Our electronics customers run manual assembly lines in static-protected areas, and they keep asking for a station where a heavy product rolls in, stays put while it's worked on, gets a quarter turn when needed and rolls on. I'd like us to make a ball-roller table top for that, about 200 a year. The product rides on their flat carrier, 300 x 400 x 27 mm with a hard underside, 35 kg all up. It arrives by hand from either end at up to 0.3 m/s. The top must catch it mid-bench by itself, lengthwise or crosswise, to within ±2 mm, and it must never roll off on the operator's side. One finger lets it go, under 10 N, and one hand moves it, under 50 N. People will lean on anything that moves, so allow 200 N there. There's no power or air at the bench.

The top goes on our height-adjustable frame: 1830 x 750 mm, six M6 screws, at the middle and 840 mm either side, 80 mm in from the front and back edges. The underside has to lie flat on it. Two people lift the top on, so keep it under 40 kg. Nothing on the operator's side may stand higher than the carrier's upper face, and I want 150 mm of plain top along the back for bins. It's a dry indoor room, wiped down with ESD cleaner. Work to IEC 61340-5-1, with 0.75 to 1,000 megohm from the surface to earth; the line's earthing cord snaps onto a 10 mm press stud.

Aim for 900 euros to make. We're a workbench maker, good at panels and sheet metal, with two fitters for this line and 5,000 euros at most for special tooling.

**Design reasoning**

**1. What a 35 kg carrier does to the top**

The weight is about 350 N. At 0.3 m/s the carrier brings ½ × 35 × 0.3² = 1.6 J. If carrier, stop and board together give about 1.3 mm, the peak force is 2 × 1.6 / 1.3, or about 2,500 N. I size the stops and the front guide for that. The give is an assumption, so a drop-in test must confirm it.

**2. A board just thick enough to hide the stops**

The board is 25 mm moisture-resistant MDF with 0.8 mm dissipative laminate above and a 0.8 mm backer below, 26.6 mm in all. The stops reach 26.0 mm below the work face, so an 18 mm core would leave them hanging out of an underside that must lie flat. A 38 mm core alone weighs about 1.83 × 0.75 × 0.038 × 750 = 39 kg, which uses up the 40 kg limit.

**3. Half a grid of balls**

Bought ball units with 15 mm balls carry 600 N each, so one could take the whole carrier. A full grid of 5 rows by 19 columns needs 95 units. Staggering the rows needs 48, and four of those places go to the stops, which leaves 44. This is the main saving toward the 900 euros. Rows are 85 mm apart and balls 196 mm apart along a row. Along the front edge, away from the stops, a lengthwise carrier covers at least two balls in each of three rows, and a crosswise one at least one in each of five. Six units are moved aside to clear stops. The last row is at 385 mm, which leaves the back plain.

**4. Five fixed rockers for two carrier directions**

Three stops could do the work if two of them slid 100 mm, but the operator would have to reset them at every quarter turn. Five identical fixed stops need no setting:
- One right stop has its face 175 mm right of the middle.
- Two left stops face it at 302 and 402 mm.
- Two rear stops stand 301 and 401 mm from the front guide, the nearer one 100 mm left of the middle and the farther one 67 mm right of it.

A stop that isn't needed stays pressed under the carrier or stands clear of it.

A sprung vertical plunger is the other option. It would need a ramp on one side, a square face on the other and a guide against turning, and the finger would get only a small button beside the carrier. A rocker has a long slope for the arriving carrier, a square end to hold it and a broad surface to press.

The rocker is 59 mm wide and 140 mm long to the face of its end plate. At rest it tilts 9°, and its nose stands 4 mm above the ball tops. Pressed through 7°, the nose lies 7 mm below them. Its long edges are bevelled 8 mm at 35°, so a carrier that comes from the side pushes it down.

**5. The blow goes into the core, not the screws**

The carrier strikes 22 mm above the pivot, which turns the rocker harder against its rest stop; the blow can't release it. The force then runs through an 8 mm pin and the frame's side flanges into a 10 x 10 mm cross bar, whose ends bear on two notches in the board.
- Pin: 1,250 N × 4.5 mm / 50 mm³ = 112 MPa.
- Bar: 1,250 N × 19.5 mm / 167 mm³ = 146 MPa, against about 500 for cold-drawn C45.
- Core: 2,500 N / (2 × 21 × 10 mm²) = 6 MPa.

The four screws sit in slots, so alone they would hold the blow only by clamping. Here they hold the frame down; tipping pulls the front two with about 2,500 × 28 / (2 × 154) = 230 N each.

**6. A light spring and a firm landing**

A torsion spring round the pin gives about 410 N mm. Less 60 for the rocker's weight, over 92 mm, that is about 4 N at the nose. A leaning hand must not load the spring further, so the pressed rocker lands on the cross bar.

**7. Stop decks as skids**

Where the left stops replace balls, the carrier can sag onto them. Their decks lie 1 mm under the ball tops. After a 1 mm sag the carrier's edge meets the next ball at a slope of 0.58; after 2 mm it would be 0.93. Ramps along both sides let it ride up from the side.

**8. The front guide**

A 25 x 25 x 2 mm stainless angle runs the full length. It guides the carrier over 15.5 mm of its 27 mm height, so it stays below the carrier's upper face. Screws every 98 mm put at least three behind a 300 mm edge. A 2,500 N blow at the carrier's lower edge gives about 830 N of shear and 2,500 × 9.5 / 13 / 3 = 610 N of pull on each. Beside each screw an M5 bolt goes through the board, for blows from a carrier's corner. Its washer and nut lie in a recess 12 mm deep, so the underside stays flat.

**9. One path to earth**

Tight ball-unit bodies and the stop screws reach the laminate's conductive layer. The rail screws take the charge to the rail, and a brass post takes it to a lead underneath. The lead ends at a bonding point with a 1 megohm resistor and the 10 mm stud. Lead and bonding point lie in a channel and recess 12 mm deep.

**Making 200 a year**

- Board: laminated first, then routed as one panel. Inside corners are round, for the cutter.
- Edge bands: conductive PVC strip, glued, trimmed and rounded.
- Stop frame and rocker: 2 mm S355, laser-cut, bent and powder-coated with conductive powder. Cast parts would need dies that 1,000 stops a year don't repay.
- Frame window: its four flanges can't lie on a brake's die, so one wiping tool with a sprung pad folds them. This is the dedicated forming tool.
- Strike plate and rail: 304 sheet, laser-cut and bent once. The plate is welded to the rocker and masked during coating.
- Pin: turned from cold-drawn 8 mm bar. Cross bar: sawn from cold-drawn C45 and zinc-plated. Spring: formed from 1.8 mm wire.
- Bought: ball units, nylon and toothed washers, retaining rings, screws, the rail's M5 bolts with washers and nuts, M6 inserts, earth post, lead, clip and bonding point.

**Assembly**

1. Glue the bands to the board and screw in the six inserts.
2. Press in the ball units by their rims.
3. On the bench, put rocker, washers and slack spring into each frame, push the pin through and fit its rings. Lift the spring's free leg and slide in the cross bar.
4. Drop in the stops, push each back until its bar bears, then screw it down.
5. Fit the earth post to the rail, screw the rail on and bolt it through the board.
6. Fit bonding point, lead and clip. Measure resistance to earth.

**Check against the brief**

- 1830 x 750 mm, six M6, flat underside: met; the stops end 0.6 mm above the underside.
- Under 40 kg: met, about 33 kg.
- 35 kg carrier: met, 350 N against 600 N even on one ball.
- Held to ±2 mm: missed if the carrier twists. Moved straight, it has 2 mm of play along and 1 mm across, plus up to 0.4 mm of pin clearance per stop, so 2.8 mm at most. With the farther rear stop on the left, a crosswise carrier would meet it only 52 mm from its corner, and 1 mm of play there would let the right end swing 300 / 52 = 6 mm off the front guide. So that stop stands on the right, at least 135 mm from the carrier's right end, and the nearer one on the left, at least 152 mm from a lengthwise carrier's left end. The swing is then 300 / 135 = 2.2 mm or 400 / 152 = 2.6 mm. But with the pin clearance, a crosswise carrier's back corners can still shift 400 × 1.4 / 135 = 4.1 mm along the bench against its front ones, and ±2 mm leaves 4 mm in all. The operator has to hold it against the guide while fixing it. To stay square by itself, it needs less play at the stops or a second rear stop for each way round; which of them still lets the rockers rise has to be worked out.
- Caught by itself from either end: missed in part. A rear stop rises only once the carrier lies against the front guide. A lengthwise carrier from the right meets the nearer left stop first, 100 mm early, and needs one extra press. So does a crosswise carrier released to the left, which meets the farther left stop. A latch would need setting at every quarter turn, so I ask the buyer: are the push against the guide and the extra press acceptable?
- Quarter turns: met, but not in place. The carrier's diagonal is 500 mm and the station 402 mm at most, so it is released and turned on the balls beside it.
- Release under 10 N: about 4 N at the nose by calculation; to be tested.
- Moved with under 50 N: to be tested. I estimate 10 N rolling and 20 N more to climb off a left stop's deck, plus sliding on that deck, which will also wear its coat. If the coat wears through in the test, the decks need stainless skids.
- 0.3 m/s blow: to be tested. Pin and bar have margin when the blow is square. A skewed carrier can put nearly all of it on one side of the rocker, which would bring the pin to about 205 MPa and the bar to about 1,900 × 19.5 / 167 = 220 MPa, close to the 235 of S235. So the bar is cold-drawn C45, which yields at about 500 MPa. The pin's 303 must be cold-drawn too: soft, it may yield at 190 MPa, but drawn to 8 mm it holds about 400. The core's bearing, then 1,900 / 210 = 9 MPa at one notch, and the rail screws' hold in MDF need the test too. So does the carrier's grip on the end plate: the plate leans back 9°, and only friction and weight keep the carrier's edge from riding up it. The blow lifts that edge with 2,500 × tan 9° = 400 N; friction of only 0.1 takes 250 N and half the carrier's weight 175 N, which is 425 N against 400 on a guessed friction. That doesn't show that it holds: the friction has to be measured on the customer's carrier, and if it's too low, the plate needs a face with more grip. The plate can't stand upright instead: its top, about 24 mm above the pivot and 90 mm ahead of it, would swing 4 × 24 / 90 = 1.1 mm forward over the nose's 4 mm, and the rear stops, with 1 mm of play, couldn't rise behind the carrier.
- 200 N lean: met. The rocker sees about 200 × 55 / 200 mm³ = 55 MPa, against 355 for S355. Leaning on the carrier brings even a single ball to 350 + 200 = 550 N of its 600.
- Operator's side: height met, the rail ends 11.5 mm below the carrier's upper face. That it always keeps the carrier on isn't shown yet: it needs a stronger angle and a test of its screws and bolts. A corner blow can pull one screw with 2,500 × 9.5 / 13 = 1,830 N, so the M5 bolt beside it backs it up. If the bolt took all of that, it would see 1,830 / 14.2 = 129 MPa, which is easy for it, but its washer would press the core with 1,830 / 153 = 12 MPa, twice what the cross bar does in a square blow. The angle's 2 mm sheet is weaker still: to stay under the 210 MPa or so of 304, the blow would have to spread over 2,500 × 9.5 × 6 / (210 × 2²) = 170 mm, and a corner's doesn't. A thicker or backed angle has to be worked out.
- 150 mm plain at the back: met, 176 mm behind the rearmost stop.
- No power or air: met.
- Wiped with ESD cleaner: to be tested on bands, powder coat and the bare core in the cut-outs. If the core swells, its cut edges must be sealed.
- 0.75 to 1,000 megohm: to be tested on every top. The resistor sets the lower end. A laminate of 1,000 megohm would use up the upper limit by itself, so it is ordered to 100 megohm at most.
- 10 mm stud: met.
- 900 euros and 5,000 for tooling: not costed. Parts, fitters' hours and the wiping tool have to be priced before release. The staggered balls, five identical stops and single wiping tool serve them.

The model that follows doesn't hold a twisted carrier to ±2 mm yet, and its front angle is too weak for a corner blow. It can't be released until both are worked out, the tests are passed, the costs are known and the buyer has agreed to the push and the extra press.

design.py (build123d, millimetres) builds the pieces and their assembly, and ends with product, the parts list, where each made piece names the folder of its shop programs. Its other words: bodies: what moves as one, the first standing still; joins: how the copies of a body hold; joints: a tree, each at 0 in the pose drawn; after: joints that move first; stops: copies that meet at the end of a range; springs: their two ends; order: each copy with the way it comes from, and how far; show: about six seconds of the product at work; stands: false if it is held, hung or bolted down; mounted: what a wall, door or bench holds; slack: loose by nature, but captive; along: threaded on before the wire is fixed; part_of: the larger machine; carries: the load of its use; yearly: how many are made in a year; spec: the ratings, loads, sizes and flows of such a product; harnesses: wires and cables with their ends, holds and runs, cut to length.

FILE: design.py
"""ESD ball-roller table top: a laminated board with 44 ball units, five rocker stops and a front rail."""
from math import asin, cos, degrees, radians, tan

from build123d import *


# Board: x from its middle, y from its front edge, z from its underside
LENGTH, DEPTH = 1830, 750
CORE, FACING, BAND = 25, 0.8, 2  # dissipative laminate above, backer below, pressed on before any cut
BOARD, BAND_R = CORE + 2 * FACING, 1  # radius
PANEL = (LENGTH - 2 * BAND, DEPTH - 2 * BAND)
CUTOUT, CUTOUT_R = (180, 84), 8  # under each stop
INSERT_M, INSERT_D, INSERT_L = 6, 10, 15  # ISO metric M6 for the bench frame
INSERT_PITCH, INSERT_EDGE = 840, 80
INSERTS = [(i * INSERT_PITCH, y) for i in (-1, 0, 1) for y in (INSERT_EDGE, DEPTH - INSERT_EDGE)]
INSERT_PILOT, PILOT_OVER = 8, 2

# Ball units, catalogue size 15: body 24, flange 31, height 21
BALL_D, BALL_TOP, BALL_PLAY = 15, 9.5, 0.04
UNIT_D, UNIT_H, FLANGE_D, FLANGE_H, CAP_H = 24, 21, 31, 2, 3.5
SEAT_D = UNIT_D - 0.15  # tight, so that the body bears on the laminate's conductive layer; through, to drain and knock out
BALL_Z = BALL_TOP - BALL_D / 2
ROWS, FIRST_ROW, ROW_PITCH, COLUMNS, COLUMN_PITCH = 5, 45, 85, range(-9, 10), 98
LEFT_OUT = [(-2, 1), (-3, 2), (3, 2), (-4, 3)]  # (column, row) that a stop covers
MOVED = {(-3, 0): (-25, 0), (-1, 0): (25, 0), (2, 1): (0, -50), (-2, 3): (25, -74),
         (-1, 4): (-97, 0), (1, 4): (0, -35)}  # set aside to clear a stop
BALLS = [(column * COLUMN_PITCH + dx, FIRST_ROW + row * ROW_PITCH + dy)
         for row in range(ROWS) for column in COLUMNS if (column + row) % 2 and (column, row) not in LEFT_OUT
         for dx, dy in [MOVED.get((column, row), (0, 0))]]

# Sheet metal and its screws
SHEET, BEND_R, K_FACTOR = 2, 2, 0.38
OUTER_R = BEND_R + SHEET
SCREW_D, SCREW_HEAD, SCREW_HOLE = 4, 8, 5.5
SCREW_L, SCREW_PILOT, PILOT_DEPTH = 25, 2.8, 23.5  # the threads cut into the laminate's conductive layer

# Front rail
RAIL_H, RAIL_FOOT, RAIL_R = 25, 25, 2
RAIL_HOLES, RAIL_PITCH, RAIL_HOLE_Y = len(COLUMNS), COLUMN_PITCH, 17  # three or more share a carrier's blow; behind the upright
RAIL_SCREWS = [(RAIL_PITCH * (i - (RAIL_HOLES - 1) / 2), RAIL_HOLE_Y) for i in range(RAIL_HOLES)]
BOLT_L, BOLT_ASIDE, BOLT_RECESS, NUT_H = 25, 25, 16, 5  # M5 through the board beside each screw, for a blow from a carrier's corner
BOLT_WASHER = (5.3, 15, 1.2)  # DIN 9021
RAIL_BOLTS = [(x - BOLT_ASIDE if x > 0 else x + BOLT_ASIDE, y) for x, y in RAIL_SCREWS]

# Stop frame: x toward the rocker's nose, z from the work face
FRAME_L, FRAME_W, FRAME_H, FRAME_R = 207, 148, BALL_TOP - 1, 5
DECK_W, RAMP_W = 82, 12  # the deck, just under the balls, is a skid where a stop takes a ball's place
WINDOW_L, WINDOW_W, SLIT = 146, 64, 4
OPENING = (WINDOW_L + 2 * OUTER_R, WINDOW_W + 2 * OUTER_R)  # where the window's bends begin
SIDE_FLANGE, NOSE_FLANGE, TAIL_FLANGE = 34.5, 15, 22  # depths under the deck
SHOULDER = 4  # the side flanges' mitres begin so far under their bends
FLANGES = [(0, OPENING, SIDE_FLANGE, SHOULDER), (90, OPENING[::-1], TAIL_FLANGE, 0),
           (180, OPENING, SIDE_FLANGE, SHOULDER), (270, OPENING[::-1], NOSE_FLANGE, 0)]
SLIT_BACK = SLIT * cos(radians(45))  # what a corner slit takes off each end of a flange
SLOT_GRID, SLOT_TRAVEL = (100, 125), 20  # countersunk; the stop is pushed back onto its thrust bar, then screwed down
PIVOT = Vector(-22, 0, -12.7)

# Rocker: drawn level about its pivot, and tilted at rest
TILT, SWING = 9, 7  # the nose stands 4 above the balls
ROCKER_W, ROCKER_TOP, ROCKER_NOSE, ROCKER_TAIL = 59, 12, 90, 48
BEVEL_W, BEVEL = 8, 35
BEVEL_H = BEVEL_W * tan(radians(BEVEL))
CHEEK, EAR_R, FOOT = 14, 9, 12  # the strike plate's foot meets the nose flange from below
NOSE_FOOT_Z = (Vector(WINDOW_L / 2 + SHEET, 0, FRAME_H - NOSE_FLANGE) - PIVOT).rotate(Axis.Y, TILT).Z

# Pivot
PIN_D, PIN_L, PIN_HOLE, PIN_CHAMFER = 8, 76, 8.2, 1  # cold-drawn bright bar h9
GROOVE_D, GROOVE_W, RING_D, RING_T = 6, 0.75, 12, 0.7  # DIN 6799 size 6
END_PLAY = 0.6
GROOVE_Y = WINDOW_W / 2 + SHEET + END_PLAY
THRUST_WASHER = (8.4, 16, 1.6)  # nylon M8: bore, outside, thickness

# Thrust bar: it passes both side flanges and leads a carrier's blow into two notches of the board; the pressed rocker lands on it
BAR, BAR_L, BAR_ARM, BAR_PLAY = 10, 126, 37, 0.3
BAR_EDGE = Vector(BAR_ARM, 0, ROCKER_TOP - CHEEK).rotate(Axis.Y, SWING - TILT)  # its upper rear edge, from the pivot
BAR_AT = PIVOT + BAR_EDGE + (BAR / 2, 0, -BAR / 2)
NOTCH_W = 14  # room to pack the stop forward for a smaller carrier

# Torsion spring: one leg under the rocker, the other on the thrust bar; about 4 N at the nose
WIRE, COIL_R, COIL_PITCH, COILS, LEG, PRELOAD = 1.8, 5.5, 4.5, 8, 45, 80
UPPER_LEG = TILT + round(degrees((ROCKER_TOP - SHEET - COIL_R - WIRE / 2) / LEG), 1)
LOWER_LEG = round(degrees(asin((BAR_EDGE.Z + COIL_R + WIRE / 2) / BAR_EDGE.X)), 1)
WRAP = 360 * COILS + 180 - UPPER_LEG + LOWER_LEG
COIL_L = COIL_PITCH * WRAP / 360
COIL_END = Location((0, 0, COIL_L), -WRAP)

# Work position: the right stop and the rail are datums for a carrier that lies either way round
CARRIER, PLAY, REAR_PLAY, DATUM_X = (300, 400), 2, 1, 175
REACH = round(PIVOT.X + (ROCKER_NOSE + SHEET) / cos(radians(TILT)) - (BALL_TOP - PIVOT.Z) * tan(radians(TILT)), 1)
RIGHT_Y, LEFT_Y, REAR_X = 175, (111, 277), (-100, 67)
STOPS = [Location((DATUM_X + REACH, RIGHT_Y, 0), 180),
         *[Location((DATUM_X - side - PLAY - REACH, y, 0)) for side, y in zip(CARRIER, LEFT_Y)],
         *[Location((x, SHEET + side + REAR_PLAY + REACH, 0), -90) for side, x in zip(CARRIER, REAR_X)]]
SLOTS = [(i * SLOT_GRID[0] / 2, j * SLOT_GRID[1] / 2) for j in (-1, 1) for i in (j, -j)]
STOP_SCREWS = [tuple((stop * Pos(slot)).position)[:2] for stop in STOPS for slot in SLOTS]
SCREWS = STOP_SCREWS + RAIL_SCREWS

# Earthing, all sunk in the underside: a brass post joins rail and lead metal to metal; the lead ends at a 1 megohm bonding point
EARTH, EARTH_M, EARTH_L, EARTH_HOLE = (-735, RAIL_HOLE_Y), 5, 10, 5.5
POST_AF, POST_L, TERMINAL_T = 8, 18, 0.8
TOOTHED_WASHER = (5.3, 10, 0.6)  # DIN 6798
CHANNEL_W, RECESS, RECESS_Y, RECESS_DEPTH = 12, (48, 80), 190, 12  # the channel passes over the bench frame
LEAD_D, CLIP_W, CLIP_T, CLIP_ARM, CLIP_Y = 3.6, 10, 1.2, 9, 160
CLIP_SCREW_D, CLIP_SCREW_L, CLIP_PILOT, CLIP_PILOT_DEPTH = 3.5, 13, 2.4, 11.5
CLIP_AT = (EARTH[0] + CLIP_ARM, CLIP_Y)
RESISTOR, RESISTOR_Y, RESISTOR_HOLES = (16, 30, 7.5), 210, 28
SNAP_D, SNAP_H = 10, 4  # 10 mm press stud for the line's earthing cord, IEC 61340-5-1
UNDER_SCREWS = [CLIP_AT, *[(EARTH[0] + i * RESISTOR_HOLES / 2, RESISTOR_Y) for i in (-1, 1)]]

ON_BASE = (Align.CENTER, Align.CENTER, Align.MIN)


def allowance(angle):
    """Flat length of a bend."""
    return radians(angle) * (BEND_R + K_FACTOR * SHEET)


def folded(*points):
    """Section of folded sheet about its middle line."""
    with BuildSketch() as section:
        with BuildLine():
            FilletPolyline(*points, radius=BEND_R + SHEET / 2)
        trace(line_width=SHEET)
    return section.sketch


def cutout_outline():
    """Plan of a stop's cut-out; the thrust bar lies against the rear walls of its notches."""
    with BuildSketch() as cutout:
        RectangleRounded(*CUTOUT, CUTOUT_R)
        with Locations((BAR_AT.X + (NOTCH_W - BAR) / 2, 0)):
            SlotCenterToCenter(BAR_L, NOTCH_W, rotation=90)
    return cutout.sketch


def make_board():
    with BuildPart() as board:
        with BuildSketch():
            with Locations((0, DEPTH / 2)):
                Rectangle(*PANEL)
            with Locations(*STOPS):
                add(cutout_outline(), mode=Mode.SUBTRACT)
        extrude(amount=BOARD)
        with BuildSketch():
            SlotCenterPoint((EARTH[0], (EARTH[1] + RECESS_Y) / 2), EARTH, CHANNEL_W)
            with Locations((EARTH[0], RECESS_Y)):
                RectangleRounded(*RECESS, CUTOUT_R)
            with Locations(*RAIL_BOLTS):
                Circle(BOLT_RECESS / 2)
        extrude(amount=RECESS_DEPTH, mode=Mode.SUBTRACT)
        with Locations(*BALLS):
            Hole(SEAT_D / 2)
        with Locations(EARTH):
            Hole(CHANNEL_W / 2)
        with Locations(*RAIL_BOLTS):
            Hole(EARTH_HOLE / 2)
        with Locations((0, 0, BOARD)), Locations(*SCREWS):
            Hole(SCREW_PILOT / 2, PILOT_DEPTH)
        with Locations(*INSERTS):
            Hole(INSERT_PILOT / 2, INSERT_L + PILOT_OVER)
        with Locations(*UNDER_SCREWS):
            Hole(CLIP_PILOT / 2, RECESS_DEPTH + CLIP_PILOT_DEPTH)
    return board.part


def make_band(length):
    """As the edge bander leaves it: trimmed flush, and rounded on its outer side, -y."""
    with BuildPart() as band:
        Box(length, BAND, BOARD)
        fillet(band.edges().filter_by(Axis.X).group_by(Axis.Y)[0], BAND_R)
    return band.part


def make_long_band():
    return make_band(LENGTH)


def make_short_band():
    return make_band(PANEL[1])


def make_rail():
    mid = SHEET / 2
    with BuildPart() as rail:
        with BuildSketch(Plane.YZ):
            add(folded((mid, RAIL_H), (mid, mid), (RAIL_FOOT, mid)))
        extrude(amount=LENGTH / 2, both=True)
        fillet(rail.edges().filter_by(Axis.Y).group_by(Axis.Z)[-1], RAIL_R)
        with Locations((0, 0, SHEET)):
            with Locations(*RAIL_SCREWS):
                CounterSinkHole(SCREW_HOLE / 2, SCREW_HEAD / 2, counter_sink_angle=90)
            with Locations(EARTH, *RAIL_BOLTS):
                Hole(EARTH_HOLE / 2)
    return rail.part


def symmetric(*points):
    """An outline from its +x half."""
    return [*points, *[(-x, y) for x, y in reversed(points)]]


def window_flange(side, depth, shoulder):
    """A flange folded down about the X axis from one side of the window; the corner slits mitre its ends."""
    root, leg, mid = side / 2 - SLIT_BACK, depth - OUTER_R, BEND_R + SHEET / 2
    half = root - allowance(90)
    with BuildPart() as flange:
        with BuildSketch(Plane.XZ), Locations((0, mid)):
            Rectangle(2 * root, SHEET)
        revolve(axis=Axis.X, revolution_arc=90)
        with BuildSketch():
            Polygon(*symmetric((half, -OUTER_R), (half, -BEND_R), (root, 0)), align=None)
        extrude(amount=OUTER_R, mode=Mode.INTERSECT)
        with BuildSketch(Plane.XZ.offset(BEND_R)):
            Polygon(*symmetric((half + shoulder - leg, -leg), (half + shoulder, 0)), align=None)
            Rectangle(2 * half, 2 * leg, mode=Mode.INTERSECT)
        extrude(amount=SHEET)
    return flange.part


def window_outline():
    """Plan of the window up to its bends, with the round ends of the corner slits."""
    with BuildSketch() as window:
        Rectangle(*OPENING)
        for corner in window.vertices():
            inward = Vector(corner.X / OPENING[0], corner.Y / OPENING[1]).normalized() * -SLIT
            SlotCenterPoint(Vector(corner) + inward, Vector(corner) + inward / 4, SLIT)
    return window.sketch


def bar_keyhole():
    """The thrust bar's hole in a side flange, in x and z; a slit opens it to the flange's edge."""
    with BuildSketch() as keyhole, Locations((BAR_AT.X, BAR_AT.Z)):
        Rectangle(BAR + BAR_PLAY, BAR + BAR_PLAY)
        Rectangle(SHEET, SIDE_FLANGE - FRAME_H + BAR_AT.Z + BAR_PLAY, align=(Align.CENTER, Align.MAX))
    return keyhole.sketch


def make_stop_frame():
    low, high = SHEET / 2, FRAME_H - SHEET / 2
    with BuildPart() as frame:
        with BuildSketch(Plane.YZ):
            add(folded(*symmetric((FRAME_W / 2, low), (DECK_W / 2 + RAMP_W, low), (DECK_W / 2, high))))
        extrude(amount=FRAME_L / 2, both=True)
        fillet(frame.edges().filter_by(Axis.Z).group_by(lambda edge: abs(edge.center().Y))[-1], FRAME_R)
        extrude(window_outline(), FRAME_H, mode=Mode.SUBTRACT)
        for turn, (side, across), depth, shoulder in FLANGES:
            with Locations(Rot(Z=turn) * Pos(0, across / 2, FRAME_H - OUTER_R)):
                add(window_flange(side, depth, shoulder))
        with BuildSketch(Plane.XY.offset(SHEET)), Locations(*SLOTS):
            SlotCenterToCenter(SLOT_TRAVEL, SCREW_HEAD)
        extrude(amount=-SHEET, taper=45, mode=Mode.SUBTRACT)
        with BuildSketch(), Locations(*SLOTS):
            SlotCenterToCenter(SLOT_TRAVEL, SCREW_HOLE)
        extrude(amount=SHEET, mode=Mode.SUBTRACT)
        with Locations(Pos(PIVOT) * Rot(X=90)):
            Hole(PIN_HOLE / 2)
        extrude(Plane.XZ * bar_keyhole(), DECK_W / 2, both=True, mode=Mode.SUBTRACT)
    return frame.part


def rocker_outline(depth):
    """The rocker seen from its nose, from its top downward."""
    with BuildSketch() as outline:
        Polygon(*symmetric((ROCKER_W / 2, -depth), (ROCKER_W / 2, -BEVEL_H), (ROCKER_W / 2 - BEVEL_W, 0)), align=None)
        fillet(outline.vertices().sort_by(Axis.Y)[2:], OUTER_R)
    return outline.sketch


def make_rocker():
    mid, side = SHEET / 2, (ROCKER_W - SHEET) / 2
    ridge, shoulder = ROCKER_W / 2 - BEVEL_W - mid * tan(radians(BEVEL / 2)), BEVEL_H + mid * tan(radians(45 - BEVEL / 2))
    with BuildPart() as rocker:
        with BuildSketch(Plane.YZ.offset(-ROCKER_TAIL)), Locations((0, ROCKER_TOP)):
            add(folded(*symmetric((side, -CHEEK), (side, -shoulder), (ridge, -mid))))
        extrude(amount=ROCKER_TAIL + ROCKER_NOSE, dir=(1, 0, 0))
        with BuildSketch(Plane.XZ.offset(side), Plane.XZ.offset(-side)):
            Circle(EAR_R)
            Rectangle(2 * EAR_R, EAR_R, align=(Align.CENTER, Align.MAX), mode=Mode.INTERSECT)
        extrude(amount=mid, both=True)
        with Locations(Rot(X=90)):
            Hole(PIN_HOLE / 2)
    return rocker.part


def make_strike_plate():
    face, foot = ROCKER_NOSE + SHEET / 2, NOSE_FOOT_Z - SHEET / 2
    with BuildPart() as plate:
        with BuildSketch(Plane.XZ):
            add(folded((face, ROCKER_TOP), (face, foot), (ROCKER_NOSE + FOOT, foot)))
        extrude(amount=ROCKER_W, both=True)
        with BuildSketch(Plane.YZ.offset(ROCKER_NOSE)), Locations((0, ROCKER_TOP)):
            add(rocker_outline(ROCKER_TOP - foot + SHEET))
        extrude(amount=FOOT, dir=(1, 0, 0), mode=Mode.INTERSECT)
    return plate.part


def make_thrust_bar():
    with BuildPart() as bar:
        Box(BAR, BAR_L, BAR)
    return bar.part


def make_pin():
    with BuildPart() as pin:
        Cylinder(PIN_D / 2, PIN_L)
        chamfer(pin.edges().filter_by(GeomType.CIRCLE), PIN_CHAMFER)
        with BuildSketch(Plane.XY.offset(GROOVE_Y), Plane.XY.offset(-GROOVE_Y - GROOVE_W)):
            Circle(PIN_D)
            Circle(GROOVE_D / 2, mode=Mode.SUBTRACT)
        extrude(amount=GROOVE_W, mode=Mode.SUBTRACT)
    return pin.part


def make_washer(bore, outside, thickness):
    with BuildPart() as washer:
        Cylinder(outside / 2, thickness, align=ON_BASE)
        Hole(bore / 2)
    return washer.part


def make_spring():
    """Left-handed about the Z axis, so that pressing the rocker winds it tighter."""
    with BuildPart() as spring:
        with BuildSketch(Plane.XZ) as wire, Locations((COIL_R, 0)):
            Circle(WIRE / 2)
        extrude(amount=-LEG)
        with BuildLine() as coil:
            Helix(COIL_PITCH, COIL_L, COIL_R, lefthand=True)
        sweep(wire.sketch, coil.line, is_frenet=True)
        extrude(COIL_END * wire.sketch, LEG)
    return spring.part


def make_ball_unit():
    """The sheet-steel housing and its cap; cup and support balls are inside."""
    floor, lead_in = BALL_TOP - UNIT_H, 2
    with BuildPart() as unit:
        with BuildSketch(Plane.XZ) as half:
            Polygon((0, floor), (UNIT_D / 2, floor), (UNIT_D / 2, 0), (FLANGE_D / 2, 0), (FLANGE_D / 2, FLANGE_H),
                    (BALL_D / 2, CAP_H), (0, CAP_H), align=None)
            fillet(half.vertices().group_by(Axis.Y)[0].sort_by(Axis.X)[-1], lead_in)
        revolve()
        with Locations((0, 0, BALL_Z)):
            Sphere(BALL_D / 2 + BALL_PLAY, mode=Mode.SUBTRACT)
    return unit.part


def make_load_ball():
    with BuildPart() as ball:
        Sphere(BALL_D / 2)
    return ball.part


def screw(head, d, length, point, socket):
    """A screw from its head's outline, with a hexagon socket (across flats, deep)."""
    tip = 0.15 if point else d / 2 - 0.5
    with BuildPart() as part:
        with BuildSketch(Plane.XZ):
            Polygon((0, -length), (tip, -length), (d / 2, (point or 0.5) - length), *head, align=None)
        revolve()
        with BuildSketch(Plane.XY.offset(head[-1][1])):
            RegularPolygon(socket[0] / 2, 6, major_radius=False)
        extrude(amount=-socket[1], mode=Mode.SUBTRACT)
    return part.part


def make_wood_screw():
    head = [(SCREW_D / 2, (SCREW_D - SCREW_HEAD) / 2), (SCREW_HEAD / 2, 0), (0, 0)]
    return screw(head, SCREW_D, SCREW_L, point=4.8, socket=(3, 1.8))


def make_clip_screw():
    head = [(CLIP_SCREW_D / 2, 0), (3.3, 0), (3.3, 1.7), (2.2, 2.9), (0, 2.9)]
    return screw(head, CLIP_SCREW_D, CLIP_SCREW_L, point=2.8, socket=(2.5, 1.8))


def make_button_screw(length):
    head = [(EARTH_M / 2, 0), (4.75, 0), (4.75, 0.6), (3.8, 1.8), (2.2, 2.75), (0, 2.75)]
    return screw(head, EARTH_M, length, point=0, socket=(3, 2))


def make_earth_screw():
    return make_button_screw(EARTH_L)


def make_rail_bolt():
    return make_button_screw(BOLT_L)


def make_tapped_hexagon(length):
    with BuildPart() as hexagon:
        with BuildSketch():
            RegularPolygon(POST_AF / 2, 6, major_radius=False)
        extrude(amount=-length)
        Hole(EARTH_M / 2)
    return hexagon.part


def make_earth_post():
    return make_tapped_hexagon(POST_L)


def make_rail_nut():
    return make_tapped_hexagon(NUT_H)


def make_ring():
    with BuildPart() as ring:
        with BuildSketch():
            Circle(RING_D / 2)
            Circle(GROOVE_D / 2, mode=Mode.SUBTRACT)
            Rectangle(0.82 * GROOVE_D, RING_D, align=(Align.CENTER, Align.MAX), mode=Mode.SUBTRACT)
        extrude(amount=RING_T)
    return ring.part


def make_insert():
    return make_washer(INSERT_M, INSERT_D, INSERT_L)


def make_clip():
    """A P-clip that hangs under z = 0, about its screw."""
    with BuildPart() as clip:
        with BuildSketch(Plane.XZ):
            with Locations((-CLIP_ARM, 0)):
                Rectangle(CLIP_ARM + CLIP_W / 2, 2 * CLIP_T, align=(Align.MIN, Align.MAX))
            with Locations((-CLIP_ARM, -CLIP_T - LEAD_D / 2)):
                Circle(LEAD_D / 2 + CLIP_T)
                Circle(LEAD_D / 2, mode=Mode.SUBTRACT)
        extrude(amount=CLIP_W / 2, both=True)
        Hole(SCREW_D / 2)
    return clip.part


def make_resistor():
    """A housed resistor between a screw terminal and a press stud; it hangs under z = 0 by two lugs."""
    with BuildPart() as resistor:
        with BuildSketch():
            SlotCenterToCenter(RESISTOR_HOLES, CLIP_W)
        extrude(amount=-2 * CLIP_T)
        Box(*RESISTOR, align=(Align.CENTER, Align.CENTER, Align.MAX))
        with BuildSketch(Plane.XY.offset(-RESISTOR[2])):
            Circle(SNAP_D / 2)
        extrude(amount=-SNAP_H)
        with GridLocations(RESISTOR_HOLES, 0, 2, 1):
            Hole(SCREW_D / 2)
    return resistor.part


FACE, SUNK = Pos(Z=BOARD), Pos(Z=RECESS_DEPTH)
FRAMES = [FACE * stop for stop in STOPS]
ROCKERS = [frame * Pos(PIVOT) * Rot(Y=-TILT) for frame in FRAMES]
PINS = [frame * Pos(PIVOT) * Rot(X=-90) for frame in FRAMES]  # z along the pin
SPRINGS = [pin * Pos(Z=-COIL_L / 2) * Rot(Z=-90 - UPPER_LEG) for pin in PINS]
ENDS, MIDDLE = (Rot(), Rot(Y=180)), Pos(0, DEPTH / 2, BOARD / 2)
CONTACTS = [FACE * Pos(*EARTH, SHEET), FACE * Pos(*EARTH, -POST_L - TERMINAL_T) * Rot(X=180)]  # on the rail, under the terminal

if __name__ == "__main__":
    long_band, short_band, unit, ball = make_long_band(), make_short_band(), make_ball_unit(), make_load_ball()
    frame, rocker, plate, pin = make_stop_frame(), make_rocker(), make_strike_plate(), make_pin()
    spring, bar, washer, ring = make_spring(), make_thrust_bar(), make_washer(*THRUST_WASHER), make_ring()
    wood_screw, insert, clip_screw = make_wood_screw(), make_insert(), make_clip_screw()
    earth_screw, toothed_washer = make_earth_screw(), make_washer(*TOOTHED_WASHER)
    rail_bolt, rail_washer, rail_nut = make_rail_bolt(), make_washer(*BOLT_WASHER), make_rail_nut()
    assembly = Compound(children=[
        Pos() * make_board(),  # Board-1
        *[MIDDLE * Rot(Z=turn) * Pos(Y=(BAND - DEPTH) / 2) * long_band for turn in (0, 180)],  # Long band
        *[MIDDLE * Rot(Z=turn) * Pos(Y=(BAND - LENGTH) / 2) * short_band for turn in (-90, 90)],  # Short band
        *[Pos(at) * insert for at in INSERTS],  # Insert
        *[FACE * Pos(at) * unit for at in BALLS],  # Ball unit
        *[FACE * Pos(*at, BALL_Z) * ball for at in BALLS],  # Load ball
        *[place * frame for place in FRAMES],  # Stop frame
        *[place * rocker for place in ROCKERS],  # Rocker
        *[place * plate for place in ROCKERS],  # Strike plate
        *[place * pin for place in PINS],  # Pin
        *[place * Pos(BAR_AT) * bar for place in FRAMES],  # Thrust bar
        *[place * spring for place in SPRINGS],  # Spring
        *[place * end * Pos(Z=WINDOW_W / 2 - THRUST_WASHER[2]) * washer for place in PINS for end in ENDS],  # Thrust washer
        *[place * end * Pos(Z=GROOVE_Y) * ring for place in PINS for end in ENDS],  # Retaining ring
        FACE * make_rail(),  # Rail-1
        *[FACE * Pos(*at, SHEET) * wood_screw for at in SCREWS],  # Wood screw
        *[FACE * Pos(*at, SHEET) * rail_bolt for at in RAIL_BOLTS],  # Rail bolt
        *[SUNK * Pos(*at, -BOLT_WASHER[2]) * rail_washer for at in RAIL_BOLTS],  # Rail washer
        *[SUNK * Pos(*at, -BOLT_WASHER[2]) * rail_nut for at in RAIL_BOLTS],  # Rail nut
        FACE * Pos(EARTH) * make_earth_post(),  # Earth post-1
        *[place * toothed_washer for place in CONTACTS],  # Toothed washer
        *[place * Pos(Z=TOOTHED_WASHER[2]) * earth_screw for place in CONTACTS],  # Earth screw
        SUNK * Pos(CLIP_AT) * make_clip(),  # Cable clip-1
        SUNK * Pos(EARTH[0], RESISTOR_Y) * make_resistor(),  # Earth resistor-1
        *[SUNK * Pos(*at, -2 * CLIP_T) * Rot(X=180) * clip_screw for at in UNDER_SCREWS],  # Clip screw
    ])


def copies(name, places):
    return [f"{name}-{n}" for n in range(1, len(places) + 1)]


def point(place, *at):
    return list((place * Pos(*at)).position)


def way(place, *toward):
    return list((place * Pos(*toward)).position - place.position)


def put(names, side, travel=50):
    return {"put": names, "from": side, "travel": travel}


def stop_steps(n, pin):
    """One stop is built on the bench with its spring slack; the thrust bar goes in last, under the lifted leg."""
    weldment = [{"put": [f"Rocker-{n}"]}, put([f"Strike plate-{n}"], way(pin, 1, 0, 0))]
    return [{"group": f"stop {n}", "steps": [
        {"put": [f"Stop frame-{n}"]},
        {"group": f"rocker {n}", "steps": weldment}, put([f"@rocker {n}"], BELOW),
        put([f"Thrust washer-{2 * n - 1}", f"Thrust washer-{2 * n}"], BELOW),
        put([f"Spring-{n}"], BELOW),
        put([f"Pin-{n}"], way(pin, 0, 0, 1), FRAME_W),
        put([f"Retaining ring-{2 * n - 1}", f"Retaining ring-{2 * n}"], BELOW),
        put([f"Thrust bar-{n}"], way(pin, 0, 0, -1), FRAME_W)]},
        put([f"@stop {n}"], ABOVE)]


def scene(rolled, pressed):
    return {"move": {**{f"roll {n}.turn": rolled for n in EACH_BALL}, **{f"press {n}": SWING * (n in pressed) for n in EACH_STOP}},
            "seconds": 0.7}


ABOVE, BELOW = [0, 0, 1], [0, 0, -1]
EACH_STOP, EACH_BALL = range(1, len(STOPS) + 1), range(1, len(BALLS) + 1)
UNIT = "ball transfer unit, 15 mm steel ball, body 24, flange 31, 600 N"
LEAD, LEAD_Z = "2.5 mm2 green", RECESS_DEPTH - CLIP_T - LEAD_D / 2
LOADED = [f"Load ball-{BALLS.index(at) + 1}" for at in ((0, 130), (-98, 215), (98, 215))]
BLOW = 2500  # newtons: a 35 kg carrier that arrives at 0.3 m/s
BOARD_GRADE = (f"ESD worktop board: moisture-resistant MDF.H {CORE}, backer {FACING}, "
               f"dissipative EN 438 laminate {FACING} with a conductive layer, 1e6 to 1e8 ohm to IEC 61340-5-1")
BAND_GRADE, POWDER_GRADE = "conductive ESD edging, under 1e9 ohm", "conductive ESD powder, under 1e6 ohm"

product = {
    "name": "ESD ball-roller table top",
    "yearly": 200,
    "pieces": {
        "Board": {"folder": "board", "material": "MDF", "grade": BOARD_GRADE, "finish": "#ececec plastic"},
        "Long band": {"folder": "long_band", "material": "PVC", "grade": BAND_GRADE, "finish": "#ececec plastic"},
        "Short band": {"folder": "short_band", "material": "PVC", "grade": BAND_GRADE, "finish": "#ececec plastic"},
        "Rail": {"folder": "rail", "material": "stainless steel 304", "finish": "stainless steel"},
        # Frame and rocker have a conductive powder coat; their steel is the cold-forming grade S355MC
        "Stop frame": {"folder": "stop_frame", "material": "structural steel S355", "finish": "#dedede paint"},
        "Rocker": {"folder": "rocker", "material": "structural steel S355", "finish": "#dedede paint"},
        "Strike plate": {"folder": "strike_plate", "material": "stainless steel 304", "finish": "stainless steel"},
        "Pin": {"folder": "pin", "material": "stainless steel 303", "finish": "stainless steel"},
        "Thrust bar": {"folder": "thrust_bar", "material": "steel", "grade": "cold-drawn C45, yield about 500 MPa", "finish": "zinc steel"},
        "Spring": {"folder": "spring", "material": "stainless spring steel 301", "finish": "stainless steel"},
        "Ball unit": {"bought": UNIT, "material": "steel", "finish": "zinc steel", "grams": 26},
        "Load ball": {"bought": UNIT, "material": "steel", "finish": "chrome", "grams": 14},
        "Thrust washer": {"bought": f"NYLON M{PIN_D}", "finish": "black plastic"},
        "Retaining ring": {"bought": f"DIN6799 {GROOVE_D}"},
        "Wood screw": {"bought": f"WOOD {SCREW_D}x{SCREW_L}"},
        "Rail bolt": {"bought": f"ISO7380 M{EARTH_M}x{BOLT_L}", "finish": "zinc steel"},
        "Rail washer": {"bought": "large washer DIN 9021 5.3", "material": "steel", "finish": "zinc steel", "grams": 1.5},
        "Rail nut": {"bought": "self-locking nut DIN 985 M5", "material": "steel", "finish": "zinc steel", "grams": 1.4,
                     "threads": [{"male": False, "d": EARTH_M, "pitch": 0.8, "from": [0, 0, 0], "to": [0, 0, -NUT_H]}]},
        "Insert": {"bought": "screw-in insert for wood M6, 10 x 15", "material": "steel", "finish": "zinc steel", "grams": 5,
                   "threads": [{"male": True, "d": INSERT_D, "pitch": -2.5, "from": [0, 0, 0], "to": [0, 0, INSERT_L]},
                               {"male": False, "d": INSERT_M, "pitch": 1, "from": [0, 0, 0], "to": [0, 0, INSERT_L]}]},
        "Earth screw": {"bought": f"ISO7380 M{EARTH_M}x{EARTH_L}", "finish": "zinc steel"},
        "Toothed washer": {"bought": "toothed lock washer DIN 6798 A 5.3", "material": "steel", "finish": "zinc steel", "grams": 0.3},
        "Earth post": {"bought": "hexagon spacer M5 x 18, tapped through", "material": "brass", "finish": "brass", "grams": 6,
                       "threads": [{"male": False, "d": EARTH_M, "pitch": 0.8, "from": [0, 0, 0], "to": [0, 0, -POST_L]}]},
        "Earth resistor": {"bought": "ESD earth bonding point, 1 MOhm 0.5 W, screw terminal and 10 mm press stud", "material": "PA6",
                           "finish": "yellow plastic", "grams": 10},
        "Cable clip": {"bought": "nylon P-clip 3.6", "material": "PA6", "finish": "black plastic", "grams": 0.5},
        "Clip screw": {"bought": f"TAPPING {CLIP_SCREW_D}x{CLIP_SCREW_L}"},
    },
    "bodies": {"board": ["Board-1"],
               **{f"rocker {n}": [f"Rocker-{n}", f"Strike plate-{n}"] for n in EACH_STOP},
               **{f"ball {n}": [f"Load ball-{n}"] for n in EACH_BALL}},
    "joins": [*[[name, "Board-1", "glue"] for name in ("Long band-1", "Long band-2", "Short band-1", "Short band-2")],
              *[[name, "Board-1", "press"] for name in copies("Ball unit", BALLS)],
              *[[f"Strike plate-{n}", f"Rocker-{n}", "weld"] for n in EACH_STOP]],  # TIG with 309L filler, from inside
    "joints": [*[{"name": f"press {n}", "type": "hinge", "on": "board", "moves": f"rocker {n}",
                  "at": point(pin, 0, 0, 0), "axis": way(pin, 0, 0, 1), "range": [0, SWING]} for n, pin in enumerate(PINS, 1)],
               *[{"name": f"roll {n}", "type": "ball", "on": "board", "moves": f"ball {n}",
                  "at": [*at, BOARD + BALL_Z], "axis": [0, 1, 0], "slack": True} for n, at in enumerate(BALLS, 1)]],
    "stops": [{"joint": f"press {n}", "at": at, "between": pair} for n in EACH_STOP for at, pair in
              ((0, [f"Strike plate-{n}", f"Stop frame-{n}"]), (SWING, [f"Rocker-{n}", f"Thrust bar-{n}"]))],
    "springs": [{"copy": f"Spring-{n}", "from": ["board", point(place * COIL_END, COIL_R, -LEG, 0)],
                 "to": [f"rocker {n}", point(place, COIL_R, LEG, 0)]} for n, place in enumerate(SPRINGS, 1)],
    "harnesses": [{"name": "Top lead", "after": "Earth resistor-1",
                   "ends": {"post": {"on": "Earth post-1", "by": "ring M5", "at": [*EARTH, BOARD - POST_L], "out": [0, 1, 0], "row": BELOW},
                            "resistor": {"on": "Earth resistor-1", "by": "ferrule",
                                         "at": [EARTH[0], RESISTOR_Y - RESISTOR[1] / 2, LEAD_Z], "out": [0, -1, 0]}},
                   "holds": {"clip": {"by": "Cable clip-1", "at": [EARTH[0], CLIP_Y, LEAD_Z], "along": [0, 1, 0]}},
                   "runs": [["post", 132.3, "clip", 30.1, "resistor"]],
                   "wires": [["TOP", "post.1", "resistor.1", LEAD]]}],
    "order": [{"put": ["Board-1"]},
              put(["Short band-1"], [-1, 0, 0]), put(["Short band-2"], [1, 0, 0]),
              put(["Long band-1"], [0, -1, 0]), put(["Long band-2"], [0, 1, 0]),
              put(copies("Insert", INSERTS), BELOW),
              put(copies("Ball unit", BALLS) + copies("Load ball", BALLS), ABOVE),
              *[step for n, pin in enumerate(PINS, 1) for step in stop_steps(n, pin)],
              {"group": "rail", "steps": [{"put": ["Rail-1"]}, put(["Toothed washer-1"], ABOVE), put(["Earth screw-1"], ABOVE),
                                          put(["Earth post-1"], BELOW)]},
              put(["@rail"], ABOVE), put(copies("Wood screw", SCREWS), ABOVE),
              put(copies("Rail bolt", RAIL_BOLTS), ABOVE),
              put(copies("Rail washer", RAIL_BOLTS), BELOW), put(copies("Rail nut", RAIL_BOLTS), BELOW),
              put(["Earth resistor-1"], BELOW), put(["Toothed washer-2"], BELOW), put(["Earth screw-2"], BELOW),
              put(["Cable clip-1"], BELOW), put(copies("Clip screw", UNDER_SCREWS), BELOW)],
    "show": [scene(360, [3]), scene(720, [3, 2]), scene(900, [2]),
             scene(1260, [1]),
             scene(1620, [3, 2]), scene(1890, [2, 4, 5]),
             scene(1980, [4]),
             scene(2340, [1, 4]), scene(2700, [])],
    "carries": [{"on": LOADED, "newtons": 350}],
    "stands": False,
    "mounted": copies("Insert", INSERTS),
    "part_of": "assembly line workstation",
    "spec": {"size": [LENGTH, DEPTH, BOARD + RAIL_H], "grams": 33000,
             "mates": [*[[name, "M6"] for name in copies("Insert", INSERTS)], ["Rail-1", "workpiece carrier 300 x 400"]],
             "work": [{"drive": f"press {n}", "by": "finger", "out": f"press {n}", "travel": SWING} for n in EACH_STOP],
             "loads": [{"on": "Strike plate-1", "newtons": BLOW, "way": [1, 0, 0], "at": [DATUM_X, RIGHT_Y, BOARD + BALL_TOP]},
                       {"on": "Rocker-4", "newtons": 400, "way": [1, 0, 0],
                        "at": point(FRAMES[3], REACH - FOOT, (BEVEL_W - ROCKER_W) / 2, BALL_TOP)},
                       {"joint": "press 1", "newtons": 200},
                       {"on": "Rail-1", "newtons": 200, "way": [0, -1, 0], "at": [0, SHEET, BOARD + RAIL_H]},
                       {"on": LOADED[0], "newtons": 600, "way": BELOW}]},
}
